## Background
We make pneumatic components for builders of automatic assembly machines. They need a compact air cylinder that pushes, clamps, stops and ejects small parts where stations stand close together. We will sell it in sets of four, with speed adjusters, tube connections and short tube tails fitted. We plan 25,000 sets a year.

## Goals
- Stroke 20 mm, tolerance +1/0.
- Working load 40 N pushing and 30 N pulling at 0.5 MPa. Supply 0.1 to 1.0 MPa; it must move unloaded at 0.1 MPa.
- Speed 50 to 500 mm/s. The machine guides the load: 1.1 kg at up to 200 mm/s, 0.17 kg at 500 mm/s.
- Outward speed set and locked by hand on all four; return speed also on one. An adjuster must not come out under pressure.
- Tubes go in and out without tools and can leave in any direction.
- A hard pusher tip, adjustable in length.
- Works cost of 32 euros a set.

## Constraints
- Mounting: four holes on a 15.5 mm square, for M3 bolts right through or M4 screws from either end.
- Air ports M5 x 0.8, both on one face; 4 mm tube; M3 thread in the rod end.
- The user's 4 mm round magnetic switches must fit on the other three sides.
- Body within 28 x 28 x 50 mm. Nothing more than 30 mm above the port face. The set weighs at most 320 g.
- Indoors, 5 to 50 °C, filtered air without oil. 20 double strokes a minute over two shifts, with no greasing in service.
- Our bar lathes take stock up to 20 mm. Assembly is at hand benches with small presses; we have no gluing or curing.

# The design

## Getting 40 N out of a 28 mm square

1. **Bore 12 mm, rod 6 mm.** The areas are π/4 × 12² = 113 mm² outward and π/4 × (12² − 6²) = 85 mm² inward. At 0.5 MPa that is 56.5 N and 42.4 N. I estimate 4 to 5 N of seal drag, still to be tested. A 10 mm bore gives 39 N before friction, so it fails. A 16 mm bore with the same walls needs a 29 mm body. Its collar seat, 8.5 mm in radius, would also cut into the bolt-head recesses, which start 7.7 mm from the axis.

2. **Air drives both strokes.** A return spring that pulls 30 N takes 30 N from the push and leaves 26.5 N.

3. **Load cases.** At 1.0 MPa the piston pushes with 113 N and pulls with 85 N. The stops absorb ½ × 1.1 × 0.2² = 0.022 J, or ½ × 0.17 × 0.5² = 0.021 J. The machine guides the load, so I allow for no side load.

## Fitting the stroke into 42 mm

4. **A blind bore, closed at the front only.** The 25 mm body is too big for the bar lathes. It is sawn and chucked singly, so all the bore work is done from one end. A separate rear cover would add a cover, a ring, an O-ring and a leak path. The length is 2.5 (lip and ring groove) + 6 (collar) + 20.3 (travel) + 10.2 (piston stack) + 3 (end wall) = 42 mm.

5. **An extruded 6063-T6 body.** The die forms the three switch grooves, so they need no cutting. The body has about 16.5 cm³ of metal: 44 g in aluminium, 129 g in steel. Four steel bodies alone would pass 320 g. The wall between groove and bore is 1.7 mm, and its hoop stress is 1.0 × 6 / 1.7 = 3.5 MPa.

6. **One collar is front cover, rod bearing and seal carrier.** A separate bush 1.5 rod diameters long would add 9 mm and make the body 51 mm. The collar runs on the rod with 0.04 mm of play. A bought retaining ring holds it. The body's lip in front of the ring shears at 113 / (π × 13.6 × 1.35) = 2 MPa.

7. **A riveted piston stack.** Spacer, ring magnet and piston go on the rod's 4 mm tail, which is then riveted. This needs no glue. Bosses 8 mm across end the stroke. Between plain faces they would leave only 63 mm² open to the air, and 0.5 MPa would start the piston with 31 N. So crossed slots, 2 mm wide and 0.2 mm deep, run over the piston's rear boss and over the collar's end, where the spacer's boss stops. Metal then covers 16 mm² at the rear and 11 mm² at the front, which leaves 113 − 16 = 97 mm² open outward and 85 − 11 = 74 mm² inward. 0.1 MPa starts the piston with at least 7.4 N.

## Speed control under a 30 mm ceiling

8. **Throttle the exhaust at the rod-end port.** This sets the outward speed. The fourth cylinder has a second flow control at the rear. The other three have plain elbows there, which saves three valves a set.

9. **The needle stands on the swivel's axis, inside the tube housing.** The knob's top is 22.2 mm above the port face when shut and 25.0 mm when open. With the 9.3 mm tube socket above the valve, the height would be 34.3 mm.

10. **Two tapers on the needle.** At 500 mm/s the rod side expels 85 × 500 = 42 cm³/s. A choked gap of 0.28 mm² passes about 0.28 × 0.58 × 343,000 × 0.8 = 45 cm³/s. A 2.5° taper reaches that area in three turns. A 5° taper then opens to 1.1 mm² at eight turns, which equals the 1.2 mm drilling into the bore.

11. **Free flow in, and a captive needle.** A rubber skirt round the stem folds for incoming air and shuts against exhaust. The needle goes into its threaded bush from below. Its 3.3 mm land stops under the bush, so it cannot be unscrewed outward.

## Eight tubes, one cartridge

12. **The same tube cartridge in both fittings.** It holds an O-ring, back-up ring, toothed grip ring, guide and release sleeve. One set of tools then makes 200,000 a year. At 1.0 MPa the air pushes on it with π/4 × 6.4² = 32 N.

13. **Both fittings swivel.** The button reaches 17.4 mm from the axis and the ports are 29.5 mm apart, so a socket passes its neighbour's 4.8 mm radius if the neighbour's socket is turned away. A sprung wire ring holds each elbow against π/4 × 5.6² × 1.0 = 25 N.

## Making

- **Body:** extruded, sawn, ported, bored, honed, hard anodised. The ports are drilled before the bore, so boring removes their burrs.
- **Collar, spacer, piston:** turned from 6061-T6. A 2 mm end mill cuts the slots in collar and piston. The collar is anodised; the others are chromated.
- **Rod:** stainless 304, turned and ground.
- **Stem, bush, needle, lock nut, elbow stud, guide:** turned in brass. Stem and elbow stud start as hexagon bar, which gives the spanner flats.
- **Housing, elbow, back-up ring, release sleeve:** moulded in acetal. The socket's groove has a 45° flank, so the part strips off its core pin.
- **Knob:** die cast in zinc. **Grip ring:** stamped from spring strip. **Snap ring:** coiled wire.
- **Rod, piston and check seals:** moulded in nitrile.
- **Bought:** retaining rings, magnets, O-rings, port gaskets, polyamide tube 4 x 2.5, M3 screws and nuts.

## Assembly and service

1. Press the spacer on the rod's tail, slip on the magnet, press on the piston, and rivet the tail. Fit the greased piston seal.
2. Fit the greased seals to the collar. Push piston and collar into the body and spring in the retaining ring.
3. Load each socket: seal, back-up ring, grip ring, guide, release sleeve.
4. Put the needle in its bush, press the bush into the stem and roll the stem's rim over it. Add lock nut, knob, seals and housing.
5. Snap each elbow into its stud.
6. Push a gasket on each fitting's stud, and a tube into its socket.
7. Hold the rod by its 5 mm flats and fit the M3 screw and nut, which form the pusher. Then screw the fittings into the ports at 1 to 1.5 N m.
8. Test for leaks.

In service the retaining ring gives access to the seals, and whole fittings unscrew. The riveted piston and rolled valve are replaced as units.

## Check against the brief

- **Stroke:** 20.3 mm at nominal sizes, or 20.45 mm with the ring's slack. Not shown with tolerances: together they may take off 0.3 mm or add 0.55 mm, and are still to be set.
- **40 N and 30 N:** not shown until the drag is measured. Along the stroke about 51 N and 37 N remain after drag. At the stops, where the slots let air under the bosses, 97 × 0.5 − 5 = 43.5 N and 74 × 0.5 − 5 = 32 N remain. Drag above 8.5 N or 7 N there would call for a lighter piston seal.
- **Moves at 0.1 MPa:** at least 7.4 N against 4 to 5 N of drag; to be tested.
- **1.0 MPa:** stresses in the body are low, 3.5 MPa against a yield of about 170 MPa. Moulded fittings and tube are to be tested. Polyurethane tube of this size is commonly rated for 0.8 MPa at 20 °C, and for less at 50 °C, which is too little margin against bursting. So the tube is polyamide, bought to a rating of 1.0 MPa at 50 °C, though it bends less tightly.
- **50 to 500 mm/s:** to be tested. 50 mm/s lies only about 0.3 turns from shut, so it is a delicate setting.
- **1.1 kg and 0.17 kg:** the energy is worked out; the blow on metal stops, without cushions, is to be tested. Three cylinders don't throttle the return, and this stays open: the 1.1 mm² drilling alone allows 1.1 × 0.58 × 343 × 0.8 / 113 = about 1.5 m/s. The buyer must say whether the machine will throttle it for either load, which the data sheet must then demand; if not, these three need rear flow controls.
- **Adjusters:** met. Outward on four, return on one, each with a lock nut and a captive needle. At 1.0 MPa, 9 N on the needle shears the stem's rolled rim at 9 / (π × 6.8 × 0.35) = 1.2 MPa.
- **Tubes without tools:** grip and release to be tested, on the harder polyamide tube.
- **Any direction:** missed straight up, and toward the other fitting, where as little as 7.3 mm is left for the tube. Elsewhere the tube leaves freely if the neighbour's socket is turned away. A tube of 2 mm radius clears the neighbour's 4.8 mm from arcsin (6.8 / 29.5) = 13.3° on. A tube straight up would itself break the 30 mm ceiling, so I ask the buyer: will any direction along the port face do, except within 14° of the neighbour?
- **Pusher:** length met, by screw and nut, with 3 to 6 mm of thread engaged. Hardness isn't shown: pan-head and stainless screws are normally not hardened, so all four must become ISO 4762 screws of class 12.9.
- **Mounting, ports, rod thread, tube size:** met, with a 15.5 mm square, M4 at both ends, M5 x 0.8 on one face, M3 and 4 mm. The 3.5 mm hole that lets M3 bolts through leaves the M4 threads only about two thirds of their full height.
- **Switches:** 4.2 mm grooves on three sides take them; switching is to be tested.
- **Size:** met, 25 x 25 x 42 mm and 25.0 mm above the port face.
- **Mass:** met, 4 × 57 + 5 × 7 + 3 × 3 + 8 = 280 g.
- **5 to 50 °C:** to be tested.
- **Duty without greasing:** 20 × 60 × 16 × 250 = 4.8 million double strokes a year; to be tested. The short rod bearing has no bush and the piston no wear ring, so side load will shorten life; the misalignment allowed to the machine's guide must be worked out.
- **Shop limits:** met for turning and gluing, not shown for the presses. The largest turned piece is 12.95 mm across, and nothing is glued. Whether the small presses can rivet the stainless tail is still to be calculated.
- **32 euros:** not costed; quotes and cycle times are needed before release. The extruded grooves, blind bore, three plain elbows and shared cartridge serve it.

design.py (build123d, millimetres) builds the pieces and their assembly, and ends with product, the parts list, where each made piece names the folder of its shop programs. Its other words: bodies: what moves as one, the first standing still; joins: how the copies of a body hold; joints: a tree, each at 0 in the pose drawn; stops: copies that meet at the end of a range; order: each copy with the way it comes from, and how far; show: about six seconds of the product at work; stands: false if it is held, hung or bolted down; mounted: what a wall, door or bench holds; bends: pressed aside as the other moves; part_of: the larger machine; yearly: how many are made in a year; spec: the ratings, loads, sizes and flows of such a product; drives: what moves each axis; tools: tool points with their payload. Part 1 of 2:

FILE: design.py
"""Four compact double-acting air cylinders, 12 bore x 20 stroke, with flow controls and push-in elbows."""
from math import cos, pi, radians, sin, tan

from build123d import *


# ---------------------------------------------------------------- cylinder
# Its pieces have Z along the rod, pointing out; the body's ports face +Y.
BORE, STROKE, ROD_D = 12, 20, 6
TRAVEL = STROKE + 0.3  # from stop to stop, inside the stroke's band of +1/0
SIDE, CORNER_D, CORNER_ROUND, LENGTH = 25, 32, 1, 42
EDGE = 0.3  # lead-in of bores and spigots
SMALL_EDGE = 0.15  # the same on the smallest pieces
DRILL_POINT, LEAD_ANGLE = 118, 30  # the second for lead-ins that a seal passes

SWITCH_D, SWITCH_AT, SWITCH_MOUTH, SWITCH_LIP = 4.2, 9.8, 3, 0.4  # grooves for 4 mm round auto switches
MOUNT_PITCH, MOUNT_SINK_D, MOUNT_SINK = 15.5, 6.5, 4  # counterbores for ISO 4762 M3
MOUNT_HOLE, MOUNT_THREAD, MOUNT_THREAD_PITCH, MOUNT_THREAD_DEPTH = 3.5, 4, 0.7, 7  # M4 at both ends
FRONT_PORT, REAR_PORT = 7.5, LENGTH - 5
PORT_THREAD, PORT_PITCH, PORT_THREAD_DEPTH, PORT_DEPTH = 5, 0.8, 4.7, 5.9  # M5 air ports
PORT_CORE, PORT_SINK_D = PORT_THREAD - PORT_PITCH, 5.2
FEED_D, REAR_FEED = 1.2, REAR_PORT + 1.3  # the rear drilling lies beside the end wall

SEAT_D, SEAT_LEAD = 13, 0.3  # the lead-in opens wider than the piston seal and the collar's O-ring
RING_LIP, RING_GROOVE_D, RING_GROOVE = 1.35, 13.6, 1.15  # groove for a JIS B 2804 internal ring 13
RING_THICK, RING_BACK, RING_TIP, RING_GAP = 1, 1.8, 1, 2.4
RING_LUG_D, RING_LUG_AT, RING_LUG_ANGLE, RING_EYE = 2.9, 5.15, 30, 1.2

SEAT_PLAY = 0.05
COLLAR_AT = RING_LIP + RING_GROOVE
COLLAR_LENGTH, COLLAR_FLANGE, COLLAR_SPIGOT = 6, 1.5, 4.4
COLLAR_GROOVE_D, COLLAR_GROOVE_AT, COLLAR_GROOVE = 10.4, 2.5, 1.3  # for an O-ring 10 x 1
GLAND_D, GLAND_AT, GLAND = 9, 1.6, 2.4  # room of the rod seal
ROD_SEAL_HEIGHT, CUP_PLAY, CUP_FLARE = 2.1, 0.05, 0.2
CUP_LIP, CUP_HEEL, CUP_NOTCH = 0.4, 1.3, 0.2
LIP_RELIEF, LIP_RELIEF_LENGTH = 0.1, 0.35  # each lip tapers back beyond its sealing edge, clear of the flash

PISTON_AT = COLLAR_AT + COLLAR_LENGTH + TRAVEL  # front of the piston stack, rod in
STOP_D = 8  # bosses that end the stroke and let the air behind the piston
STOP_SLOT, STOP_SLOT_DEPTH = 2, 0.2  # crossed slots let air under the bosses; they spare the rivet's seat and the rod's bearing
SPACER_D, SPACER_BOSS, SPACER_FLANGE, SPACER_LENGTH = 11.7, 0.5, 1.55, 4.7
MAGNET_D, MAGNET_BORE, MAGNET_THICK, MAGNET_PLAY = 11.5, 7.5, 3, 0.2
PISTON_D, PISTON_SKIRT, PISTON_LENGTH = 11.9, 4.5, 5.5
PISTON_GROOVE_D, PISTON_GROOVE_AT, PISTON_GROOVE = 8, 1.2, 2
# The waisted piston seal presses on the bore with about 18 N. Greased, both seals drag with 4 to 5 N; 0.07 MPa pulls with 5.9 N.
PISTON_SEAL_D, PISTON_SEAL_EAVES_D, PISTON_SEAL_WIDTH, PISTON_SEAL_CREST = 12.3, 11.6, 1.7, 0.4
WAIST_FOOT_D, WAIST_HEAD_D, WAIST_WIDTH, WAIST_FLANK = 8.8, 11.1, 0.7, 0.2
BORE_DEPTH = PISTON_AT + SPACER_LENGTH + PISTON_LENGTH

ROD_PLAY, ROD_OUT, ROD_FLATS, ROD_FLAT_LENGTH = 0.04, 3.5, 5, 3
TIP_THREAD, TIP_PITCH, TIP_THREAD_DEPTH, TIP_HOLE_DEPTH = 3, 0.5, 6, 7.5  # M3 female rod end
TAIL_D, TAIL_TIGHT, RIVET_SINK, RIVET_HEIGHT = 4, 0.025, 0.8, 0.6  # H7/s6 keeps the air in, the rivet bears the load
ROD_SHOULDER = ROD_OUT + PISTON_AT
RIVET_AT = ROD_SHOULDER + SPACER_LENGTH + PISTON_LENGTH - RIVET_SINK

# ---------------------------------------------------------------- fittings
# Their pieces have Z up the port's axis, from the port face; the tube leaves along +X.
GASKET_D, GASKET = 7.8, 0.5
GASKET_LIP_D, GASKET_LIP = 4.1, 0.2  # rubber lip that centres the gasket in the stud's relief
# The usual short M5 port stud: three turns, half a diameter, engage and bear its 1 to 1.5 N m.
STUD_TIP, STUD_RELIEF_D, STUD_RELIEF, STUD_CHAMFER, AIR_D = -3.5, 4, 1, 0.4, 1.8
SWIVEL_PLAY, CORD_GROOVE, CORD_DEPTH = 0.2, 1.4, 0.75  # glands of the swivels' 1 mm O-rings

# The housing's bore is stepped: check seal and lower O-ring pass the wide part and its side way freely, then climb a long cone.
SWIVEL_D, SWIVEL_TOP_D, SWIVEL_CONE_AT, SWIVEL_CONE_TOP = 7, 7.6, 5.6, 7.6
STEM_HEX, STEM_HEX_AT, STEM_TOP = 8, 12.1, 14.6
STEM_GROOVES = ((SWIVEL_D, 1.2), (SWIVEL_TOP_D, 10.3))  # bore and height of each O-ring
LOWER_ROOM_D, LOWER_ROOM_AT, LOWER_HOLE_D, LOWER_HOLE_AT = 5.3, 3, 1, 3.5
CHECK_D, CHECK_AT, CHECK_TOP, CHECK_BACK_D = 4.5, 4.3, 5.8, 6.5  # groove of the check seal
CHECK_BORE, CHECK_HUB_D, CHECK_HUB, CHECK_HEEL_D, CHECK_HEEL, CHECK_WEB = 4.4, 5.4, 1.4, 6.6, 0.5, 0.7
SKIRT_ROOT_D, SKIRT_D, SKIRT_AT, SKIRT_END_D, SKIRT_END = 5.9, 7.4, 1.3, 6.3, 1.5  # 50 Shore A, folds at 0.03 MPa
UPPER_ROOM_D, UPPER_ROOM_AT, UPPER_ROOM_TOP, UPPER_HOLE_D, UPPER_HOLE_AT = 5.2, 6.3, 9.8, 1.1, 6.9
STEM_WAY_D, THROAT_D, THROAT_AT, THROAT_TOP = 2.2, 2, 5, 6  # air passes round the shut needle's tip
NEEDLE_THREAD, NEEDLE_PITCH, NEEDLE_TURNS, NEEDLE_BORE = 3, 0.35, 8, 3.4  # M3 x 0.35
BUSH_D, BUSH_TOP = 6, 16
BUSH_SEAT_D, BUSH_SEAT_AT, KNURL_TIGHT = 4.6, 12.3, 0.06
BUSH_FLANGE_D, BUSH_FLANGE_AT = 6.8, 14
STEM_RIM, STEM_MOUTH_D = 0.35, 6.1  # the stem's rim is rolled in at 45 degrees onto the cone of that flange

# The needle, its nut and its knob are sized with the valve shut.
# Its taper seats in the throat's edge and stays in the throat for all eight turns. The fine part opens 0.28 mm2 in
# three turns, for a rod speed of up to 500 mm/s; the steeper part goes on evenly to 1.1 mm2, the area of the body's drillings.
FINE_TURNS, FINE_ANGLE, COARSE_ANGLE, TAPER_TOP = 3, 2.5, 5, 6.9
NEEDLE_TIP = THROAT_TOP - NEEDLE_TURNS * NEEDLE_PITCH - SMALL_EDGE
NEEDLE_LAND_D, NEEDLE_LAND_AT, NEEDLE_LAND_TOP, NEEDLE_RELIEF_D, NEEDLE_RELIEF = 3.3, 7.5, 9.6, 2.5, 1
NEEDLE_GROOVE_D, NEEDLE_GROOVE_AT, NEEDLE_GROOVE = 2.1, 8, 1.1  # for an O-ring 2 x 0.8
BUSH_AT = NEEDLE_LAND_TOP + NEEDLE_TURNS * NEEDLE_PITCH  # the open needle stops under the bush
SHANK_D, SHANK = 2.2, 2.7  # knurled end in the knob
NUT_D, NUT_HEIGHT, NUT_RECESS_D, NUT_RECESS, NUT_TEETH, NUT_KNURL = 8, 2.2, 6, 0.7, 36, 0.2
KNOB_AT = BUSH_TOP + NUT_HEIGHT
KNOB_D, KNOB_TOP_D, KNOB_HEIGHT, KNOB_FLUTES, KNOB_FLUTE_D = 5.4, 4.8, 4, 16, 0.55
KNOB_RING_D, KNOB_RING_WIDTH, KNOB_RING_DEPTH = 3.2, 0.4, 0.15
KNOB_HOLE = 3

HOUSING_D, HOUSING_FOOT_D, HOUSING_AT, HOUSING_WAIST, HOUSING_TOP = 9.6, 9.2, 0.6, 4.5, 12
HOUSING_AXIS, HOUSING_REACH, HOUSING_NECK_D = 9, 14.7, 7
PANEL_WIDTH, PANEL_HEIGHT, PANEL_DEPTH = 5, 2.8, 0.15  # sunk in one side of the housing

ELBOW_HEX, ELBOW_HEX_TOP, STUD_TOP = 7, 6.9, 7.7
ELBOW_D, ELBOW_RIM_D, ELBOW_RIM_AT, ELBOW_RIM, ELBOW_AXIS, ELBOW_REACH = 6.2, 6.8, 7.9, 0.8, 11.2, 14.4
# The elbow's O-ring lies on a seamless nose, between the spigot's shoulder and the stud's floor.
SPIGOT_D, SPIGOT_END, SPIGOT_SHOULDER = 5.6, 1.8, 3.8
NOSE_D = SPIGOT_D - 2 * CORD_DEPTH
STUD_COLLAR_D, STUD_FLOOR, STUD_PILOT_AT = 6.7, 2.3, 1.5
# A wire ring on the spigot springs into the stud's groove, and bears the air's 25 N in shear.
SNAP_WIRE, SNAP_GAP, SNAP_AT, SNAP_GROOVE = 0.5, 40, 5.2, 0.6  # the gap in degrees
SNAP_D = SPIGOT_D - SWIVEL_PLAY / 2
SNAP_ROOT_D = SNAP_D - 2 * SNAP_WIRE
SNAP_CONE = 0.3  # at 45 degrees under the ring, which the air's load thus wedges outward
LEG_WAY_D, PIN_TAPER = 2.1, 0.16

# The pieces of a tube socket have Z along the tube, from the socket's mouth.
TUBE_D, TUBE_BORE, TUBE_PLAY = 4, 2.5, 0.2
SOCKET_D, SOCKET_LENGTH, SOCKET_BACK, SOCKET_ROUND = 9.3, 9, 0.5, 0.8
CARTRIDGE_D, GRIP_DEPTH, TUBE_SEAL_D, TUBE_GLAND, TUBE_DEPTH, WAY_D = 7.5, 4.2, 6.4, 1.9, 10.1, 2
# The back-up ring is the outer wall of the tube seal's gland, and carries the grip ring's rim.
BACK_UP_HEIGHT, BACK_UP_ROOM_D, BACK_UP_ROOM, BACK_UP_LAND = 2.3, 5.2, 1.7, 0.35
GATE_FLAT, GATE_NOTCH, GATE_NOTCH_AT = 0.4, 2.8, 1.1  # a flat keeps its gate clear of the socket's wall
CARTRIDGE_DEPTH = GRIP_DEPTH + BACK_UP_HEIGHT
TUBE_SEAL_DEPTH = CARTRIDGE_DEPTH + TUBE_GLAND
BUTTON_D, BUTTON_THICK, BUTTON_ROUND, BUTTON_TRAVEL, GUIDE_FLANGE = 8.8, 1.3, 0.4, 0.8, 0.6
BUTTON_AT = GUIDE_FLANGE + BUTTON_TRAVEL
BUTTON_FACE = BUTTON_AT + BUTTON_THICK
GUIDE_BORE, GUIDE_CATCH_D, GUIDE_CATCH = 5.8, 6.5, 1
GUIDE_BARB_D, GUIDE_BARB_AT, GUIDE_BARB_LAND, GUIDE_BARB_RAMP = 7.8, 2.4, 0.2, 0.9  # snaps into the socket's groove
GRIP_D, GRIP_WINDOW_D, GRIP_THICK, GRIP_BITE, GRIP_PLAY = 7.4, 6.4, 0.1, 0.15, 0.1  # the rim dishes into the guide's chamfer
TEETH, TOOTH_WIDTH, TOOTH_ROOT, TOOTH_BEND, TOOTH_ANGLE = 6, 1.1, 3.1, 0.4, 55
TOOTH_KNEE = TOOTH_ROOT - (TOOTH_BEND + GRIP_THICK) * sin(radians(TOOTH_ANGLE))  # radius at which a tooth's face runs straight
TOOTH_LENGTH = (TOOTH_KNEE - TUBE_D / 2 + GRIP_BITE) / cos(radians(TOOTH_ANGLE))
GUIDE_LENGTH = GRIP_DEPTH - GRIP_THICK - GRIP_PLAY
# The sleeve's nose is a closed ring. It backs the teeth under a hard pull; pressed home, it opens them to 4.35.
SLEEVE_D, SLEEVE_NOSE_D, SLEEVE_NOSE, SLEEVE_TAPER, SLEEVE_IDLE = 5.6, 5, 1, 1, 0.35
SLEEVE_LENGTH = (GRIP_DEPTH + TOOTH_BEND - (TOOTH_BEND + GRIP_THICK) * cos(radians(TOOTH_ANGLE))
                 + (TOOTH_KNEE - SLEEVE_NOSE_D / 2) * tan(radians(TOOTH_ANGLE)) - SLEEVE_IDLE)
WINDOW_WIDTH = 3.2  # two windows under the button
TONGUE_WIDTH, BARB, BARB_LAND, BARB_RAMP = 1.6, 0.3, 0.25, 1  # a barbed tongue stands in each

# O-rings, bore x cord
COLLAR_RING, STEM_RING, UPPER_RING, NEEDLE_RING, ELBOW_RING, TUBE_RING = (10, 1), (5.5, 1), (6, 1), (2, 0.8), (4, 1), (3.8, 1.5)
# Tube stubs: length outside the button, and the bend that they keep from the coil
SHORT_TUBE, BENT_TUBE, LONG_TUBE, TUBE_LEAD = (7, 0), (8.5, 25), (9.5, 13.5), 0.5
# Pushers: ISO 4762 M3, ISO 7045 M3 and ISO 4032 M3
CAP_HEAD_D, CAP_HEAD, CAP_KEY, CAP_KEY_DEPTH = 5.5, 3, 2.5, 1.6
PAN_HEAD_D, PAN_HEAD, PAN_ROUND, CROSS, CROSS_WIDTH, CROSS_DEPTH = 5.6, 2.4, 1.3, 3, 0.7, 1.4
TIP_NUT_FLATS, TIP_NUT, LONG_SCREW, SHORT_SCREW = 5.5, 2.4, 16, 14


def half_section(*points):
    """The section of a round piece about Z, from (diameter, z) points."""
    with BuildSketch(Plane.XZ) as section:
        with BuildLine():
            Polyline(*[(d / 2, z) for d, z in points], close=True)
        make_face()
    return section.sketch


def band(inner, outer, z, width):
    """The section of a groove or a plain ring, from z upward."""
    return half_section((inner, z), (outer, z), (outer, z + width), (inner, z + width))


def point(d):
    """Height of a drill's cone at diameter d."""
    return d / 2 / tan(radians(DRILL_POINT / 2))


def lead(width):
    """Length of a seal's lead-in that opens by this width a side."""
    return width / tan(radians(LEAD_ANGLE))


def over_corners(flats):
    return flats / cos(radians(30))


def crown(flats):
    """Height of the 30 degree chamfer on a hexagon's corners."""
    return (over_corners(flats) - flats) / 2 * tan(radians(30))


def hexagon(flats):
    with BuildSketch() as outline:
        RegularPolygon(flats / 2, 6, major_radius=False)
    return outline.sketch


def cross(length, width):
    with BuildSketch() as slits:
        Rectangle(length, width)
        Rectangle(width, length)
    return slits.sketch


def body_profile():
    """The extruded section: a square with trimmed corners and three switch grooves."""
    with BuildSketch() as profile:
        Rectangle(SIDE, SIDE)
        Circle(CORNER_D / 2, mode=Mode.INTERSECT)
        fillet(profile.vertices(), CORNER_ROUND)
        with PolarLocations(SWITCH_AT, 3, start_angle=180, angular_range=270):
            Circle(SWITCH_D / 2, mode=Mode.SUBTRACT)
            Rectangle(SIDE / 2, SWITCH_MOUTH, align=(Align.MIN, Align.CENTER), mode=Mode.SUBTRACT)
        fillet([v for v in profile.vertices() if abs(min(abs(v.X), abs(v.Y)) - SWITCH_MOUTH / 2) < 1e-6], SWITCH_LIP)
    return profile.sketch


def make_body():
    step = COLLAR_AT + COLLAR_FLANGE
    with BuildPart() as body:
        extrude(body_profile(), amount=-LENGTH)
        # Collar seat, lead-in for the seals, blind bore and ring groove
        revolve(half_section(
            (0, 0), (SEAT_D + 2 * EDGE, 0), (SEAT_D, -EDGE), (SEAT_D, -step), (BORE + 2 * SEAT_LEAD, -step),
            (BORE, -step - lead(SEAT_LEAD)), (BORE, -BORE_DEPTH), (0, -BORE_DEPTH)), Axis.Z, mode=Mode.SUBTRACT)
        revolve(band(BORE, RING_GROOVE_D, -COLLAR_AT, RING_GROOVE), Axis.Z, mode=Mode.SUBTRACT)
        # Mounting holes, counterbored and tapped from both ends
        with Locations(Plane.XY, Plane.XY.offset(-LENGTH).rotated((180, 0, 0))):
            with GridLocations(MOUNT_PITCH, MOUNT_PITCH, 2, 2):
                CounterBoreHole(MOUNT_THREAD / 2, MOUNT_SINK_D / 2, MOUNT_SINK, MOUNT_SINK + MOUNT_THREAD_DEPTH)
                CounterSinkHole(MOUNT_SINK_D / 2, MOUNT_SINK_D / 2 + EDGE, MOUNT_SINK, 90)
        with GridLocations(MOUNT_PITCH, MOUNT_PITCH, 2, 2):
            Hole(MOUNT_HOLE / 2)
        # Ports and their drillings into the bore
        for port, feed in ((FRONT_PORT, FRONT_PORT), (REAR_PORT, REAR_FEED)):
            with Locations(Plane((0, SIDE / 2, -port), z_dir=(0, 1, 0))):
                CounterSinkHole(PORT_THREAD / 2, PORT_SINK_D / 2, PORT_THREAD_DEPTH, 90)
                Hole(PORT_CORE / 2, PORT_DEPTH)
            with Locations(Plane((0, SIDE / 2, -feed), z_dir=(0, 1, 0))):
                Hole(FEED_D / 2, SIDE / 2)
    return body.part


def make_collar():
    flange, spigot = SEAT_D - SEAT_PLAY, BORE - SEAT_PLAY
    with BuildPart() as collar:
        revolve(half_section(
            (ROD_D + 2 * SMALL_EDGE, 0), (flange, 0), (flange, -COLLAR_FLANGE), (spigot, -COLLAR_FLANGE),
            (spigot, EDGE - COLLAR_SPIGOT), (spigot - 2 * EDGE, -COLLAR_SPIGOT), (COLLAR_GROOVE_D, -COLLAR_SPIGOT),
            (COLLAR_GROOVE_D, -COLLAR_LENGTH), (ROD_D + 2 * EDGE, -COLLAR_LENGTH), (ROD_D, EDGE - COLLAR_LENGTH),
            (ROD_D, -SMALL_EDGE)), Axis.Z)
        revolve(band(COLLAR_GROOVE_D, SEAT_D, -COLLAR_GROOVE_AT, -COLLAR_GROOVE), Axis.Z, mode=Mode.SUBTRACT)
        revolve(band(0, GLAND_D, -GLAND_AT, -GLAND), Axis.Z, mode=Mode.SUBTRACT)
        # Air slots in the end that stops the spacer
        extrude(Pos(0, 0, -COLLAR_LENGTH) * cross(BORE, STOP_SLOT), amount=STOP_SLOT_DEPTH, mode=Mode.SUBTRACT)
    return collar.part


def make_retaining_ring():
    with BuildPart() as ring:
        with BuildSketch():
            Circle(RING_GROOVE_D / 2)
            with Locations((0, (RING_BACK - RING_TIP) / 2)):
                Circle((RING_GROOVE_D - RING_BACK - RING_TIP) / 2, mode=Mode.SUBTRACT)
            with PolarLocations(RING_LUG_AT, 2, 90 - RING_LUG_ANGLE, 2 * RING_LUG_ANGLE, endpoint=True):
                Circle(RING_LUG_D / 2)
                Circle(RING_EYE / 2, mode=Mode.SUBTRACT)
            Rectangle(RING_GAP, SEAT_D, align=(Align.CENTER, Align.MIN), mode=Mode.SUBTRACT)
        extrude(amount=RING_THICK)
    return ring.part


def make_rod(tail=None):
    """The rod as riveted; with a tail length, as it is before the piston goes on."""
    d, pin = ROD_D - ROD_PLAY, TAIL_D + TAIL_TIGHT
    if tail:
        end = [(pin, EDGE - tail), (pin - 2 * EDGE, -tail), (0, -tail)]
    else:
        end = [(pin, -RIVET_AT), (pin + 2 * RIVET_HEIGHT, -RIVET_AT - RIVET_HEIGHT), (0, -RIVET_AT - RIVET_HEIGHT)]
    with BuildPart() as rod:
        revolve(half_section((0, 0), (d - 2 * EDGE, 0), (d, -2 * EDGE), (d, -ROD_SHOULDER), (pin, -ROD_SHOULDER), *end), Axis.Z)
        # Tapped end
        core = TIP_THREAD - TIP_PITCH
        revolve(half_section(
            (0, 0), (TIP_THREAD, 0), (TIP_THREAD, -TIP_THREAD_DEPTH), (core, -TIP_THREAD_DEPTH),
            (core, -TIP_HOLE_DEPTH), (0, -TIP_HOLE_DEPTH - point(core))), Axis.Z, mode=Mode.SUBTRACT)
        # Spanner flats
        with BuildSketch():
            with PolarLocations(ROD_FLATS / 2, 2):
                Rectangle(ROD_D, ROD_D, align=(Align.MIN, Align.CENTER))
        extrude(amount=-ROD_FLAT_LENGTH, mode=Mode.SUBTRACT)
    return rod.part


def make_spacer():
    hub = MAGNET_BORE - MAGNET_PLAY
    with BuildPart() as spacer:
        revolve(half_section(
            (TAIL_D + 2 * EDGE, 0), (STOP_D, 0), (STOP_D, -SPACER_BOSS), (SPACER_D, -SPACER_BOSS), (SPACER_D, -SPACER_FLANGE),
            (hub, -SPACER_FLANGE), (hub, EDGE - SPACER_LENGTH), (hub - 2 * EDGE, -SPACER_LENGTH),
            (TAIL_D, -SPACER_LENGTH), (TAIL_D, -EDGE)), Axis.Z)
    return spacer.part


def make_magnet():
    with BuildPart() as magnet:
        revolve(band(MAGNET_BORE, MAGNET_D, 0, -MAGNET_THICK), Axis.Z)
    return magnet.part


def make_piston():
    with BuildPart() as piston:
        revolve(half_section(
            (TAIL_D + 2 * EDGE, 0), (PISTON_D - 2 * EDGE, 0), (PISTON_D, -EDGE), (PISTON_D, EDGE - PISTON_SKIRT),
            (PISTON_D - 2 * EDGE, -PISTON_SKIRT), (STOP_D, -PISTON_SKIRT), (STOP_D, -PISTON_LENGTH),
            (TAIL_D + 2 * RIVET_SINK, -PISTON_LENGTH), (TAIL_D, RIVET_SINK - PISTON_LENGTH), (TAIL_D, -EDGE)), Axis.Z)
        revolve(band(PISTON_GROOVE_D, BORE, -PISTON_GROOVE_AT, -PISTON_GROOVE), Axis.Z, mode=Mode.SUBTRACT)
        # Air slots in the rear boss
        extrude(Pos(0, 0, -PISTON_LENGTH) * cross(BORE, STOP_SLOT), amount=STOP_SLOT_DEPTH, mode=Mode.SUBTRACT)
    return piston.part


def make_piston_seal():
    """Foot, thin waist and roof-shaped head, alike on both sides."""
    side, waist = PISTON_SEAL_WIDTH / 2, WAIST_WIDTH / 2
    flank = [(PISTON_GROOVE_D, side), (WAIST_FOOT_D, side), (WAIST_FOOT_D + 2 * WAIST_FLANK, waist), (WAIST_HEAD_D - 2 * WAIST_FLANK, waist),
             (WAIST_HEAD_D, side), (PISTON_SEAL_EAVES_D, side), (PISTON_SEAL_D, PISTON_SEAL_CREST / 2)]
    with BuildPart() as seal:
        revolve(half_section(*flank, *[(d, -z) for d, z in flank[::-1]]), Axis.Z)
    return seal.part


def make_rod_seal():
    """A U-cup: heel at z = 0, lips flaring toward -Z."""
    middle, end = (ROD_D + GLAND_D) / 2, -ROD_SEAL_HEIGHT

    def lip(wall, out):
        edge = wall + 2 * out * CUP_FLARE
        heel, tip = wall - 2 * out * CUP_PLAY, edge - 2 * out * LIP_RELIEF
        return [(heel, 0), (heel, -CUP_HEEL), (edge, end + LIP_RELIEF_LENGTH), (tip, end), (tip - 2 * out * CUP_LIP, end), (middle + out * CUP_NOTCH, -CUP_HEEL)]

    with BuildPart() as seal:
        revolve(half_section(*lip(GLAND_D, 1), *lip(ROD_D, -1)[::-1]), Axis.Z)
    return seal.part


def skirt_outline():
    """The check seal's outside, from its heel over the edge that lies on the housing to its end."""
    return [(CHECK_HEEL_D, 0), (CHECK_HEEL_D, -CHECK_HEEL), (SKIRT_D, -SKIRT_AT), (SKIRT_END_D, -SKIRT_END)]


def make_check_seal():
    with BuildPart() as seal:
        revolve(half_section(
            (CHECK_BORE, 0), *skirt_outline(), (SKIRT_ROOT_D, -CHECK_WEB), (CHECK_HUB_D, -CHECK_WEB),
            (CHECK_HUB_D, -CHECK_HUB), (CHECK_BORE, -CHECK_HUB)), Axis.Z)
    return seal.part


def stud_outline():
    """The M5 stud of both fittings, from its tip to the sealing shoulder."""
    relief = GASKET - STUD_RELIEF
    return [(PORT_THREAD - 2 * STUD_CHAMFER, STUD_TIP), (PORT_THREAD, STUD_TIP + STUD_CHAMFER), (PORT_THREAD, relief),
            (STUD_RELIEF_D, relief), (STUD_RELIEF_D, GASKET)]


def lands_outline():
    """The stem's lands in the housing, from the sealing shoulder to the hexagon."""
    lower, upper = SWIVEL_D - SWIVEL_PLAY, SWIVEL_TOP_D - SWIVEL_PLAY
    return [(lower - 2 * SMALL_EDGE, GASKET), (lower, GASKET + SMALL_EDGE), (lower, SWIVEL_CONE_TOP), (upper, UPPER_ROOM_TOP), (upper, STEM_HEX_AT)]


def rolled_rim():
    """Section of the stem's rim, laid on the bush's cone."""
    reach, slant, outside = (BUSH_FLANGE_D - STEM_MOUTH_D) / 2, STEM_RIM * cos(radians(45)), BUSH_FLANGE_D + 2 * STEM_RIM
    return half_section(
        (BUSH_FLANGE_D, STEM_TOP), (STEM_MOUTH_D, STEM_TOP + reach), (STEM_MOUTH_D + 2 * slant, STEM_TOP + reach + slant),
        (outside, STEM_TOP + 2 * slant - STEM_RIM), (outside, STEM_TOP))


def make_stem(rim=None):
    """The stem as rolled over the bush; with a rim height, as it is turned."""
    corner = over_corners(STEM_HEX)
    with BuildPart() as stem:
        revolve(half_section(
            (0, STUD_TIP), *stud_outline(), *lands_outline(),
            (corner, STEM_HEX_AT), (corner, STEM_TOP - crown(STEM_HEX)), (STEM_HEX, STEM_TOP), (0, STEM_TOP)), Axis.Z)
        extrude(hexagon(STEM_HEX), amount=STEM_TOP, both=True, mode=Mode.INTERSECT)
        # O-ring grooves, and the air rooms on either side of the check seal
        for bore, z in STEM_GROOVES:
            revolve(band(bore - 2 * CORD_DEPTH, bore, z, CORD_GROOVE), Axis.Z, mode=Mode.SUBTRACT)
        revolve(half_section(
            (SWIVEL_TOP_D, LOWER_ROOM_AT), (LOWER_ROOM_D, LOWER_ROOM_AT), (LOWER_ROOM_D, CHECK_AT), (CHECK_D, CHECK_AT),
            (CHECK_D, CHECK_TOP), (CHECK_BACK_D, CHECK_TOP), (CHECK_BACK_D, UPPER_ROOM_AT), (UPPER_ROOM_D, UPPER_ROOM_AT),
            (UPPER_ROOM_D, UPPER_ROOM_TOP), (SWIVEL_TOP_D, UPPER_ROOM_TOP)), Axis.Z, mode=Mode.SUBTRACT)
        # Air way, throat, needle bore and the bush's seat
        revolve(half_section(
            (0, STUD_TIP), (STEM_WAY_D, STUD_TIP), (STEM_WAY_D, THROAT_AT), (THROAT_D, THROAT_AT + point(STEM_WAY_D - THROAT_D)), (THROAT_D, THROAT_TOP),
            (NEEDLE_BORE, THROAT_TOP + point(NEEDLE_BORE - THROAT_D)), (NEEDLE_BORE, BUSH_SEAT_AT - EDGE),
            (NEEDLE_BORE + 2 * EDGE, BUSH_SEAT_AT), (BUSH_SEAT_D, BUSH_SEAT_AT), (BUSH_SEAT_D, BUSH_FLANGE_AT - SMALL_EDGE),
            (BUSH_SEAT_D + 2 * SMALL_EDGE, BUSH_FLANGE_AT), (BUSH_FLANGE_D, BUSH_FLANGE_AT), (BUSH_FLANGE_D, STEM_TOP), (0, STEM_TOP)),
            Axis.Z, mode=Mode.SUBTRACT)
        revolve(band(BUSH_FLANGE_D, BUSH_FLANGE_D + 2 * STEM_RIM, STEM_TOP, rim) if rim else rolled_rim(), Axis.Z)
        for d, z in ((LOWER_HOLE_D, LOWER_HOLE_AT), (UPPER_HOLE_D, UPPER_HOLE_AT)):
            with Locations(Plane.XZ.shift_origin((0, 0, z))):
                Hole(d / 2)
    return stem.part


def bush_neck_outline():
    """Neck and cone of the bush, from its top down to the flange."""
    return [(BUSH_D - 2 * SMALL_EDGE, BUSH_TOP), (BUSH_D, BUSH_TOP - SMALL_EDGE), (BUSH_D, STEM_TOP + (BUSH_FLANGE_D - BUSH_D) / 2),
            (BUSH_FLANGE_D - SEAT_PLAY, STEM_TOP + SEAT_PLAY / 2)]


def make_needle_bush():
    d, flange = BUSH_SEAT_D + KNURL_TIGHT, BUSH_FLANGE_D - SEAT_PLAY
    with BuildPart() as bush:
        revolve(half_section(
            (NEEDLE_THREAD, BUSH_AT), (d - 2 * EDGE, BUSH_AT), (d, BUSH_AT + EDGE), (d, BUSH_FLANGE_AT),
            (flange, BUSH_FLANGE_AT), *bush_neck_outline()[::-1], (NEEDLE_THREAD, BUSH_TOP)), Axis.Z)
    return bush.part


def needle_point_outline():
    """Both metering tapers and the seal lands, from the tip to the thread's relief."""
    knee = THROAT_TOP - FINE_TURNS * NEEDLE_PITCH
    fine = [(THROAT_D + 2 * (z - THROAT_TOP) * tan(radians(FINE_ANGLE)), z) for z in (knee, TAPER_TOP)]
    tip = fine[0][0] - 2 * (knee - NEEDLE_TIP) * tan(radians(COARSE_ANGLE))
    return [(tip, NEEDLE_TIP), *fine, (NEEDLE_LAND_D, NEEDLE_LAND_AT), (NEEDLE_LAND_D, NEEDLE_LAND_TOP)]


def needle_top_outline():
    """Knurled shank and thread, from the top down to the seal lands."""
    shank, top = SHANK_D + KNURL_TIGHT, KNOB_AT + SHANK
    return [(shank - 2 * EDGE, top), (shank, top - EDGE), (shank, KNOB_AT), (NEEDLE_THREAD - 2 * SMALL_EDGE, KNOB_AT),
            (NEEDLE_THREAD, KNOB_AT - SMALL_EDGE), (NEEDLE_THREAD, NEEDLE_LAND_TOP)]


def make_needle():
    with BuildPart() as needle:
        revolve(half_section((0, NEEDLE_TIP), *needle_point_outline(), *needle_top_outline()[::-1], (0, KNOB_AT + SHANK)), Axis.Z)
        revolve(band(NEEDLE_GROOVE_D, NEEDLE_BORE, NEEDLE_GROOVE_AT, NEEDLE_GROOVE), Axis.Z, mode=Mode.SUBTRACT)
        revolve(band(NEEDLE_RELIEF_D, NEEDLE_BORE, NEEDLE_LAND_TOP, NEEDLE_RELIEF), Axis.Z, mode=Mode.SUBTRACT)
    return needle.part


def make_lock_nut():
    with BuildPart() as nut:
        revolve(half_section(
            (NEEDLE_THREAD, 0), (NUT_D - 2 * EDGE, 0), (NUT_D, EDGE), (NUT_D, NUT_HEIGHT - EDGE), (NUT_D - 2 * EDGE, NUT_HEIGHT),
            (NUT_RECESS_D, NUT_HEIGHT), (NUT_RECESS_D, NUT_HEIGHT - NUT_RECESS), (NEEDLE_THREAD, NUT_HEIGHT - NUT_RECESS)), Axis.Z)
        # Straight knurl
        with BuildSketch():
            with PolarLocations(NUT_D / 2, NUT_TEETH):
                RegularPolygon(NUT_KNURL, 4)
        extrude(amount=NUT_HEIGHT, mode=Mode.SUBTRACT)
    return nut.part


def make_knob():
    lean = Vector((KNOB_TOP_D - KNOB_D) / 2, 0, KNOB_HEIGHT)
    with BuildPart() as knob:
        revolve(half_section(
            (SHANK_D + 2 * SMALL_EDGE, 0), (KNOB_D, 0), (KNOB_TOP_D, KNOB_HEIGHT), (0, KNOB_HEIGHT),
            (0, KNOB_HOLE), (SHANK_D, KNOB_HOLE), (SHANK_D, SMALL_EDGE)), Axis.Z)
        # Finger flutes along the cone
        with PolarLocations(KNOB_D / 2, KNOB_FLUTES):
            with Locations(Plane((0, 0, 0), z_dir=lean)):
                Cylinder(KNOB_FLUTE_D / 2, 3 * KNOB_HEIGHT, mode=Mode.SUBTRACT)
        # Ring in the top face
        revolve(half_section(
            (KNOB_RING_D - KNOB_RING_WIDTH, KNOB_HEIGHT), (KNOB_RING_D, KNOB_HEIGHT - KNOB_RING_DEPTH),
            (KNOB_RING_D + KNOB_RING_WIDTH, KNOB_HEIGHT)), Axis.Z, mode=Mode.SUBTRACT)
    return knob.part


def mouth(reach, height):
    """The frame of a tube socket on its fitting."""
    return Pos(reach, 0, height) * Rot(0, 90, 0)


def socket_outside(reach, neck):
    """Section of a tube socket with its neck, back to the fitting's axis."""
    section = half_section(
        (0, 0), (SOCKET_D, 0), (SOCKET_D, -SOCKET_LENGTH), (neck, -SOCKET_LENGTH - SOCKET_BACK), (neck, -reach), (0, -reach))
    shoulder = section.vertices().group_by(Axis.X)[-1].sort_by(Axis.Z)[0]
    return section.face().fillet_2d(SOCKET_ROUND, [shoulder])


def barb_outline():
    """The guide's barb, from its square back to the foot of its ramp."""
    crest = -GUIDE_BARB_AT - GUIDE_BARB_LAND
    return [(CARTRIDGE_D, -GUIDE_BARB_AT), (GUIDE_BARB_D, -GUIDE_BARB_AT), (GUIDE_BARB_D, crest), (CARTRIDGE_D, crest - GUIDE_BARB_RAMP)]


def socket_inside(reach):
    """Section of the seats for cartridge, seal and tube, and of the air way behind them."""
    tube = TUBE_D + TUBE_PLAY
    # The barb's groove has a flank of 45 degrees, over which it is stripped from its core pin.
    groove = [(CARTRIDGE_D, (GUIDE_BARB_D - CARTRIDGE_D) / 2 - GUIDE_BARB_AT), *barb_outline()[1:]]
    return half_section(
        (0, 0), (GUIDE_BARB_D, 0), (CARTRIDGE_D, -EDGE), *groove, (CARTRIDGE_D, -CARTRIDGE_DEPTH),
        (TUBE_SEAL_D + 2 * SMALL_EDGE, -CARTRIDGE_DEPTH), (TUBE_SEAL_D, -CARTRIDGE_DEPTH - lead(SMALL_EDGE)),
        (TUBE_SEAL_D, -TUBE_SEAL_DEPTH), (tube + 2 * EDGE, -TUBE_SEAL_DEPTH), (tube, -TUBE_SEAL_DEPTH - EDGE),
        (tube, -TUBE_DEPTH), (WAY_D, -TUBE_DEPTH), (WAY_D, -reach), (0, -reach))


def swivel_bore():
    return half_section(
        (0, HOUSING_AT), (SWIVEL_D, HOUSING_AT), (SWIVEL_D, SWIVEL_CONE_AT), (SWIVEL_TOP_D, SWIVEL_CONE_TOP),
        (SWIVEL_TOP_D, HOUSING_TOP - EDGE), (SWIVEL_TOP_D + 2 * EDGE, HOUSING_TOP), (0, HOUSING_TOP))


def make_housing():
    socket, tube_axis = mouth(HOUSING_REACH, HOUSING_AXIS), Axis((0, 0, HOUSING_AXIS), (1, 0, 0))
    with BuildPart(mode=Mode.PRIVATE) as panel:
        with Locations((0, 0, HOUSING_AXIS)):
            Box(PANEL_WIDTH, HOUSING_D, PANEL_HEIGHT, align=(Align.CENTER, Align.MIN, Align.CENTER))
            Cylinder(HOUSING_D / 2 - PANEL_DEPTH, PANEL_HEIGHT, mode=Mode.SUBTRACT)
    with BuildPart() as housing:
        revolve(half_section(
            (0, HOUSING_AT), (HOUSING_FOOT_D - 2 * EDGE, HOUSING_AT), (HOUSING_FOOT_D, HOUSING_AT + EDGE), (HOUSING_D, HOUSING_WAIST),
            (HOUSING_D, HOUSING_TOP), (0, HOUSING_TOP)), Axis.Z)
        add(panel.part, mode=Mode.SUBTRACT)
        revolve(socket * socket_outside(HOUSING_REACH, HOUSING_NECK_D), tube_axis)
        # Room for the hexagon above the neck
        revolve(band(0, HOUSING_D + EDGE, HOUSING_TOP, SOCKET_D), Axis.Z, mode=Mode.SUBTRACT)
        revolve(swivel_bore(), Axis.Z, mode=Mode.SUBTRACT)
        revolve(socket * socket_inside(HOUSING_REACH), tube_axis, mode=Mode.SUBTRACT)
    return housing.part


def snap_groove_outline():
    """The stud's groove for the wire ring: a square flank above, and below a ramp for the O-ring."""
    floor, top, bottom = SNAP_D + SNAP_WIRE, SNAP_AT + SNAP_GROOVE / 2, SNAP_AT - SNAP_GROOVE / 2
    return [(SPIGOT_D, top), (floor, top), (floor, bottom), (SPIGOT_D, bottom - lead((floor - SPIGOT_D) / 2))]


def make_elbow_stud():
    corner, bevel, pilot = over_corners(ELBOW_HEX), crown(ELBOW_HEX), NOSE_D + SWIVEL_PLAY
    with BuildPart() as stud:
        revolve(half_section(
            (AIR_D, STUD_TIP), *stud_outline(), (ELBOW_HEX, GASKET), (corner, GASKET + bevel), (corner, ELBOW_HEX_TOP - bevel),
            (STUD_COLLAR_D, ELBOW_HEX_TOP), (STUD_COLLAR_D, STUD_TOP), (SPIGOT_D + 2 * EDGE, STUD_TOP), (SPIGOT_D, STUD_TOP - lead(EDGE)),
            *snap_groove_outline(), (SPIGOT_D, STUD_FLOOR), (pilot, STUD_FLOOR), (pilot, STUD_PILOT_AT), (AIR_D, STUD_PILOT_AT)), Axis.Z)
        extrude(hexagon(ELBOW_HEX), amount=ELBOW_AXIS, both=True, mode=Mode.INTERSECT)
    return stud.part


def make_snap_ring():
    with BuildPart() as ring:
        with BuildSketch(Plane.XZ):
            with Locations((SNAP_D / 2, 0)):
                Circle(SNAP_WIRE / 2)
        revolve(axis=Axis.Z, revolution_arc=360 - SNAP_GAP)
    return ring.part


def elbow_way():
    """Section of the air way up the elbow's leg."""
    top = ELBOW_AXIS + WAY_D / 2 + EDGE
    return half_section((0, SPIGOT_END), (LEG_WAY_D + PIN_TAPER, SPIGOT_END), (LEG_WAY_D, top), (0, top))


def spigot_groove():
    """Section of the groove that the wire ring closes into on its way in: a square flank above, and a cone below."""
    spigot, top, bottom = SPIGOT_D - SWIVEL_PLAY, SNAP_AT + SNAP_GROOVE / 2, SNAP_AT - SNAP_GROOVE / 2
    return half_section(
        (SNAP_ROOT_D, top), (spigot, top), (spigot, bottom - SNAP_CONE), (spigot - 2 * SNAP_CONE, bottom), (SNAP_ROOT_D, bottom))


def make_elbow():
    socket, tube_axis = mouth(ELBOW_REACH, ELBOW_AXIS), Axis((0, 0, ELBOW_AXIS), (1, 0, 0))
    spigot, rim_top = SPIGOT_D - SWIVEL_PLAY, ELBOW_RIM_AT + ELBOW_RIM
    with BuildPart() as elbow:
        revolve(half_section(
            (0, SPIGOT_END), (NOSE_D - 2 * SMALL_EDGE, SPIGOT_END), (NOSE_D, SPIGOT_END + lead(SMALL_EDGE)), (NOSE_D, SPIGOT_SHOULDER),
            (spigot, SPIGOT_SHOULDER), (spigot, ELBOW_RIM_AT), (ELBOW_RIM_D, ELBOW_RIM_AT), (ELBOW_RIM_D, rim_top - EDGE), (ELBOW_D, rim_top),
            (ELBOW_D, ELBOW_AXIS), (0, ELBOW_AXIS)), Axis.Z)
        revolve(socket * socket_outside(ELBOW_REACH, ELBOW_D), tube_axis)
        with Locations((0, 0, ELBOW_AXIS)):
            Sphere(ELBOW_D / 2)
        revolve(spigot_groove(), Axis.Z, mode=Mode.SUBTRACT)
        revolve(elbow_way(), Axis.Z, mode=Mode.SUBTRACT)
        revolve(socket * socket_inside(ELBOW_REACH), tube_axis, mode=Mode.SUBTRACT)
    return elbow.part


def make_guide():
    with BuildPart() as guide:
        revolve(half_section(
            (GUIDE_BORE + 2 * EDGE, GUIDE_FLANGE), (BUTTON_D, GUIDE_FLANGE), (BUTTON_D, 0), (CARTRIDGE_D, 0), *barb_outline(),
            (CARTRIDGE_D, EDGE - GUIDE_LENGTH), (CARTRIDGE_D - 2 * EDGE, -GUIDE_LENGTH), (GUIDE_CATCH_D, -GUIDE_LENGTH), (GUIDE_CATCH_D, -GUIDE_CATCH),
            (GUIDE_BORE, -GUIDE_CATCH), (GUIDE_BORE, GUIDE_FLANGE - EDGE)), Axis.Z)
    return guide.part


def make_back_up_ring():
    """A cup round the teeth; its flat underside, at z = 0, faces the tube seal."""
    bore, outside = TUBE_D + TUBE_PLAY, CARTRIDGE_D - TUBE_PLAY
    with BuildPart() as ring:
        revolve(half_section(
            (bore, 0), (outside - 2 * SMALL_EDGE, 0), (outside, lead(SMALL_EDGE)), (outside, BACK_UP_HEIGHT), (GUIDE_CATCH_D, BACK_UP_HEIGHT),
            (BACK_UP_ROOM_D, BACK_UP_HEIGHT - BACK_UP_ROOM), (bore, BACK_UP_LAND)), Axis.Z)
        # Flat for the gate, and a notch where it would leave the rim a knife edge
        split(bisect_by=Plane.YZ.offset(outside / 2 - GATE_FLAT), keep=Keep.BOTTOM)
        with Locations((0, 0, GATE_NOTCH_AT)):
            Box(outside, GATE_NOTCH, BACK_UP_HEIGHT, align=(Align.MIN, Align.CENTER, Align.MIN), mode=Mode.SUBTRACT)
    return ring.part


def make_grip_ring():
    angle, rim = radians(TOOTH_ANGLE), (GRIP_WINDOW_D + GRIP_D) / 4
    inward = Vector(-cos(angle), -sin(angle)) * TOOTH_LENGTH
    with BuildPart(mode=Mode.PRIVATE) as tooth:
        with BuildSketch(Plane.XZ):
            with BuildLine():
                outer = CenterArc((TOOTH_ROOT, -TOOTH_BEND), TOOTH_BEND + GRIP_THICK, 90, TOOTH_ANGLE)
                inner = CenterArc((TOOTH_ROOT, -TOOTH_BEND), TOOTH_BEND, 90, TOOTH_ANGLE)
                Polyline(outer @ 1, outer @ 1 + inward, inner @ 1 + inward, inner @ 1)
                Polyline(outer @ 0, (rim, GRIP_THICK), (rim, 0), inner @ 0)
            make_face()
        extrude(amount=TOOTH_WIDTH / 2, both=True)
    with BuildPart() as ring:
        revolve(band(GRIP_WINDOW_D, GRIP_D, 0, GRIP_THICK), Axis.Z)
        with PolarLocations(0, TEETH):
            add(tooth.part)
    return ring.part


def sleeve_bore():
    bore = TUBE_D + TUBE_PLAY
    return half_section((0, BUTTON_FACE), (bore + 2 * EDGE, BUTTON_FACE), (bore, BUTTON_FACE - EDGE), (bore, -SLEEVE_LENGTH), (0, -SLEEVE_LENGTH))


def make_release_sleeve():
    barb, root, crest = GUIDE_BORE + 2 * BARB, SLEEVE_NOSE - SLEEVE_LENGTH, -GUIDE_CATCH - BARB_LAND
    upright = (Align.CENTER, Align.MIN)
    with BuildPart(mode=Mode.PRIVATE) as barbs:
        revolve(half_section((0, -GUIDE_CATCH), (barb, -GUIDE_CATCH), (barb, crest), (SLEEVE_D, crest - BARB_RAMP), (0, crest - BARB_RAMP)), Axis.Z)
        Box(TONGUE_WIDTH, BUTTON_D, 2 * SLEEVE_LENGTH, mode=Mode.INTERSECT)
    with BuildPart() as sleeve:
        revolve(half_section(
            (0, BUTTON_FACE), (BUTTON_D, BUTTON_FACE), (BUTTON_D, BUTTON_AT), (SLEEVE_D, BUTTON_AT), (SLEEVE_D, SLEEVE_TAPER - SLEEVE_LENGTH),
            (SLEEVE_NOSE_D, -SLEEVE_LENGTH), (0, -SLEEVE_LENGTH)), Axis.Z)
        fillet(sleeve.edges().filter_by(GeomType.CIRCLE).sort_by(Axis.Z)[-1], BUTTON_ROUND)
        # The windows leave two tongues standing on the nose.
        with BuildSketch(Plane.XZ):
            with Locations((0, root)):
                Rectangle(WINDOW_WIDTH, BUTTON_AT - root, align=upright)
                Rectangle(TONGUE_WIDTH, -GUIDE_CATCH - root, align=upright, mode=Mode.SUBTRACT)
        extrude(amount=BUTTON_D, both=True, mode=Mode.SUBTRACT)
        add(barbs.part)
        revolve(sleeve_bore(), Axis.Z, mode=Mode.SUBTRACT)
    return sleeve.part


def make_gasket():
    with BuildPart() as gasket:
        revolve(band(PORT_THREAD + SEAT_PLAY, GASKET_D, 0, GASKET), Axis.Z)
        revolve(band(GASKET_LIP_D, GASKET_D, (GASKET - GASKET_LIP) / 2, GASKET_LIP), Axis.Z)
    return gasket.part


def make_o_ring(bore, cord):
    with BuildPart() as ring:
        Torus((bore + cord) / 2, cord / 2)
    return ring.part


def make_tube(length, bend):
    """A stub of 4 x 2.5 tube, pushed home; outside the button it bends toward +Y."""
    with BuildPart() as tube:
        with BuildLine(Plane.YZ):
            lead = Line((0, -TUBE_DEPTH), (0, BUTTON_FACE + (TUBE_LEAD if bend else length)))
            if bend:
                JernArc(lead @ 1, lead % 1, (length - TUBE_LEAD) / radians(bend), -bend)
        with BuildSketch(Plane.XY.offset(-TUBE_DEPTH)):
            Circle(TUBE_D / 2)
            Circle(TUBE_BORE / 2, mode=Mode.SUBTRACT)
        sweep()
    return tube.part


def shank_outline(length):
    return [(TIP_THREAD, 0), (TIP_THREAD, EDGE - length), (TIP_THREAD - 2 * EDGE, -length), (0, -length)]


def make_cap_screw(length):
    with BuildPart() as screw:
        revolve(half_section(
            (0, CAP_HEAD), (CAP_HEAD_D - 2 * EDGE, CAP_HEAD), (CAP_HEAD_D, CAP_HEAD - EDGE), (CAP_HEAD_D, 0), *shank_outline(length)), Axis.Z)
        extrude(Pos(0, 0, CAP_HEAD) * hexagon(CAP_KEY), amount=-CAP_KEY_DEPTH, mode=Mode.SUBTRACT)
    return screw.part


def make_pan_screw(length):
    with BuildPart() as screw:
        revolve(half_section((0, PAN_HEAD), (PAN_HEAD_D, PAN_HEAD), (PAN_HEAD_D, 0), *shank_outline(length)), Axis.Z)
        fillet(screw.edges().filter_by(GeomType.CIRCLE).sort_by(Axis.Z)[-1], PAN_ROUND)
        extrude(Pos(0, 0, PAN_HEAD) * cross(CROSS, CROSS_WIDTH), amount=-CROSS_DEPTH, mode=Mode.SUBTRACT)
    return screw.part


def make_tip_nut():
    corner = over_corners(TIP_NUT_FLATS)
    with BuildPart() as nut:
        revolve(half_section(
            (TIP_THREAD, 0), (TIP_NUT_FLATS, 0), (corner, EDGE), (corner, TIP_NUT - EDGE), (TIP_NUT_FLATS, TIP_NUT), (TIP_THREAD, TIP_NUT)), Axis.Z)
        extrude(hexagon(TIP_NUT_FLATS), amount=TIP_NUT, mode=Mode.INTERSECT)
    return nut.part


# ---------------------------------------------------------------- layout
UNITS = {1: (-124.7, -4.8, 1.5), 2: (-55.3, -9.3, 1), 3: (11.2, -7.7, 2.5), 4: (77.3, -7.2, -1.5)}
# Flow controls: cylinder, port, heading of the tube, turn of the hexagon
CONTROLS = [(1, FRONT_PORT, 7, 50), (2, FRONT_PORT, 24, 0), (3, FRONT_PORT, -118, 15), (4, FRONT_PORT, 184, 45), (4, REAR_PORT, 77, 0)]
# Their settings: turns that the needle is open, turns that the lock nut is off the bush
SETTINGS = [(7, 0), (5, 5), (5, 5), (6.5, 7.5), (7, 5)]
ELBOWS = [(1, REAR_PORT, -106, 40), (2, REAR_PORT, 93, 30), (3, REAR_PORT, -127, 15)]
# The tube in each socket, flow controls first, and the side that it bends to
TUBES = [("Bent tube", 180), ("Bent tube", 180), ("Bent tube", 0), ("Long tube", 180), ("Long tube", 0), ("Long tube", 0), ("Bent tube", 0), ("Short tube", 0)]
# Pushers: screw, its head before the front face, nut, its place
PUSHERS = {1: ("Pan screw-1", 15.6, "Black nut-1", ROD_OUT),
           2: ("Long screw-1", 14.5, "Black nut-2", 11.5),
           3: ("Bright screw-1", 13.5, "Bright nut-1", ROD_OUT),
           4: ("Short screw-1", 13.3, "Black nut-3", ROD_OUT)}

lying = {n: Pos(x, y) * Rot(0, 0, turn) for n, (x, y, turn) in UNITS.items()}
fronts = {n: at * Plane((0, 0, SIDE / 2), x_dir=(0, -1, 0), z_dir=(-1, 0, 0)).location for n, at in lying.items()}
FITTINGS = CONTROLS + ELBOWS
studs = [lying[n] * Pos(port, 0, SIDE) * Rot(0, 0, turn) for n, port, _, turn in FITTINGS]

swivels = [lying[n] * Pos(port, 0, SIDE) * Rot(0, 0, heading) for n, port, heading, _ in FITTINGS]
stems, elbow_studs = studs[:len(CONTROLS)], studs[len(CONTROLS):]
housings, elbows = swivels[:len(CONTROLS)], swivels[len(CONTROLS):]
sockets = [at * mouth(HOUSING_REACH, HOUSING_AXIS) for at in housings] + [at * mouth(ELBOW_REACH, ELBOW_AXIS) for at in elbows]
needles = [at * Pos(0, 0, turns * NEEDLE_PITCH) for at, (turns, _) in zip(stems, SETTINGS)]
nuts = [at * Pos(0, 0, BUSH_TOP + turns * NEEDLE_PITCH) for at, (_, turns) in zip(stems, SETTINGS)]


def in_bores(depth, piece):
    return [at * Pos(0, 0, -depth) * piece for at in fronts.values()]


def on(places, piece, z=0):
    return [at * Pos(0, 0, z) * piece for at in places]


def tubes(name, piece):
    return [at * Rot(0, 0, side) * piece for at, (kind, side) in zip(sockets, TUBES) if kind == name]


def pusher(n, piece):
    return fronts[n] * Pos(0, 0, PUSHERS[n][1]) * piece


def pusher_nut(n, piece):
    return fronts[n] * Pos(0, 0, PUSHERS[n][3]) * piece


if __name__ == "__main__":
    piston_at, tip_nut, short_screw = PISTON_AT + SPACER_LENGTH, make_tip_nut(), make_cap_screw(SHORT_SCREW)
    assembly = Compound(children=[
        *in_bores(0, make_body()),  # Body
        *in_bores(COLLAR_AT, make_collar()),  # Collar
        *in_bores(COLLAR_AT, make_retaining_ring()),  # Retaining ring
        *in_bores(COLLAR_AT + GLAND_AT, make_rod_seal()),  # Rod seal
        *in_bores(COLLAR_AT + COLLAR_GROOVE_AT + COLLAR_GROOVE / 2, make_o_ring(*COLLAR_RING)),  # Collar O-ring
        *in_bores(-ROD_OUT, make_rod()),  # Rod
        *in_bores(PISTON_AT, make_spacer()),  # Spacer
        *in_bores(piston_at - MAGNET_THICK, make_magnet()),  # Magnet
        *in_bores(piston_at, make_piston()),  # Piston
        *in_bores(piston_at + PISTON_GROOVE_AT + PISTON_GROOVE / 2, make_piston_seal()),  # Piston seal
        *on(studs, make_gasket()),  # Port gasket
        *on(stems, make_stem()),  # Stem
        *on(stems, make_o_ring(*STEM_RING), STEM_GROOVES[0][1] + CORD_GROOVE / 2),  # Stem O-ring
        *on(stems, make_o_ring(*UPPER_RING), STEM_GROOVES[1][1] + CORD_GROOVE / 2),  # Upper O-ring
        *on(stems, make_check_seal(), CHECK_TOP),  # Check seal
        *on(stems, make_needle_bush()),  # Needle bush
        *on(needles, make_needle()),  # Needle
        *on(needles, make_o_ring(*NEEDLE_RING), NEEDLE_GROOVE_AT + NEEDLE_GROOVE / 2),  # Needle O-ring
        *on(needles, make_knob(), KNOB_AT),  # Knob
        *on(nuts, make_lock_nut()),  # Lock nut
        *on(housings, make_housing()),  # Housing
        *on(elbow_studs, make_elbow_stud()),  # Elbow stud
        *on(elbows, make_elbow()),  # Elbow
        *on(elbows, make_o_ring(*ELBOW_RING), (STUD_FLOOR + SPIGOT_SHOULDER) / 2),  # Elbow O-ring
        *on(elbows, make_snap_ring(), SNAP_AT),  # Snap ring
        *on(sockets, make_o_ring(*TUBE_RING), TUBE_GLAND / 2 - TUBE_SEAL_DEPTH),  # Tube seal
        *on(sockets, make_back_up_ring(), -CARTRIDGE_DEPTH),  # Back-up ring
        *on(sockets, make_grip_ring(), -GRIP_DEPTH),  # Grip ring
        *on(sockets, make_guide()),  # Guide
        *on(sockets, make_release_sleeve()),  # Release sleeve
        *tubes("Short tube", make_tube(*SHORT_TUBE)),  # Short tube
        *tubes("Bent tube", make_tube(*BENT_TUBE)),  # Bent tube
        *tubes("Long tube", make_tube(*LONG_TUBE)),  # Long tube
        pusher(1, make_pan_screw(LONG_SCREW)),  # Pan screw-1
        pusher(2, make_cap_screw(LONG_SCREW)),  # Long screw-1
        pusher(3, short_screw),  # Bright screw-1
        pusher(4, short_screw),  # Short screw-1
        *[pusher_nut(n, tip_nut) for n in (1, 2, 4)],  # Black nut
        pusher_nut(3, tip_nut),  # Bright nut-1
    ])


# ---------------------------------------------------------------- product
def made(name, material, finish, **more):
    return {name: {"folder": name.lower().replace(" ", "_").replace("-", "_"), "material": material, "finish": finish, **more}}


def thread(male, d, pitch, start, end):
    return {"male": male, "d": d, "pitch": pitch, "from": list(start), "to": list(end)}


def o_ring(size):
    return {"bought": "ORING {}x{}".format(*size), "material": "rubber NBR", "finish": "black rubber"}


stud_thread = thread(True, PORT_THREAD, PORT_PITCH, (0, 0, STUD_TIP), (0, 0, GASKET - STUD_RELIEF))
tube_stub = {"bought": "polyamide tube 4 x 2.5, rated for 1.0 MPa at 50 C", "material": "nylon (PA12)", "finish": "black plastic", "tube": TUBE_D, "flexible": True}
pieces = {
    **made("Body", "aluminium 6063-T6", "aluminium", threads=[
        thread(False, PORT_THREAD, PORT_PITCH, (0, SIDE / 2, -port), (0, SIDE / 2 - PORT_THREAD_DEPTH, -port)) for port in (FRONT_PORT, REAR_PORT)]),
    **made("Collar", "aluminium 6061-T6", "dark grey anodised aluminium"),
    **made("Rod", "stainless steel 304", "stainless steel", set=True, threads=[
        thread(False, TIP_THREAD, TIP_PITCH, (0, 0, 0), (0, 0, -TIP_THREAD_DEPTH))]),
    **made("Spacer", "aluminium 6061-T6", "aluminium"),
    **made("Piston", "aluminium 6061-T6", "aluminium"),
    **made("Rod seal", "rubber NBR", "black rubber"),
    **made("Piston seal", "rubber NBR", "black rubber"),
    **made("Check seal", "rubber NBR", "black rubber"),
    **made("Stem", "brass C260", "#857d70 nickel", set=True, threads=[stud_thread]),
    **made("Needle bush", "brass C360", "#2b2926 nickel", threads=[thread(False, NEEDLE_THREAD, NEEDLE_PITCH, (0, 0, BUSH_TOP), (0, 0, BUSH_AT))]),
    **made("Needle", "brass C360", "#5a544b nickel", threads=[
        thread(True, NEEDLE_THREAD, NEEDLE_PITCH, (0, 0, NEEDLE_LAND_TOP + NEEDLE_RELIEF), (0, 0, KNOB_AT))]),
    **made("Lock nut", "brass C360", "#857d70 nickel", threads=[thread(False, NEEDLE_THREAD, NEEDLE_PITCH, (0, 0, 0), (0, 0, NUT_HEIGHT - NUT_RECESS))]),
    **made("Knob", "zinc", "#b0ab9c nickel"),
    **made("Housing", "acetal (POM)", "#cfcabb plastic"),
    **made("Elbow stud", "brass C360", "#96702f brass", threads=[stud_thread]),
    **made("Elbow", "acetal (POM)", "#dcdad0 plastic"),
    **made("Snap ring", "stainless spring steel 301", "stainless steel", flexible=True),
    **made("Back-up ring", "acetal (POM)", "#d6d0b4 plastic"),
    **made("Guide", "brass C360", "#7d5f2e brass"),
    **made("Grip ring", "stainless spring steel 301", "stainless steel", flexible=True),
    **made("Release sleeve", "acetal (POM)", "#d6d0b4 plastic"),
    "Retaining ring": {"bought": "JIS B 2804 internal retaining ring 13 x 1, phosphated", "material": "spring steel", "finish": "blackened steel", "flexible": True},
    "Magnet": {"bought": "ring magnet 11.5 x 7.5 x 3, NdFeB, axial", "finish": "nickel", "grams": 1.3},
    # The gasket's core is steel; its faces and its centring lip, which alone bends, are nitrile
    "Port gasket": {"bought": "M5 self-centring sealing washer, NBR-faced steel", "material": "stainless steel 304", "finish": "black rubber",
                    "grams": 0.1, "flexible": True},
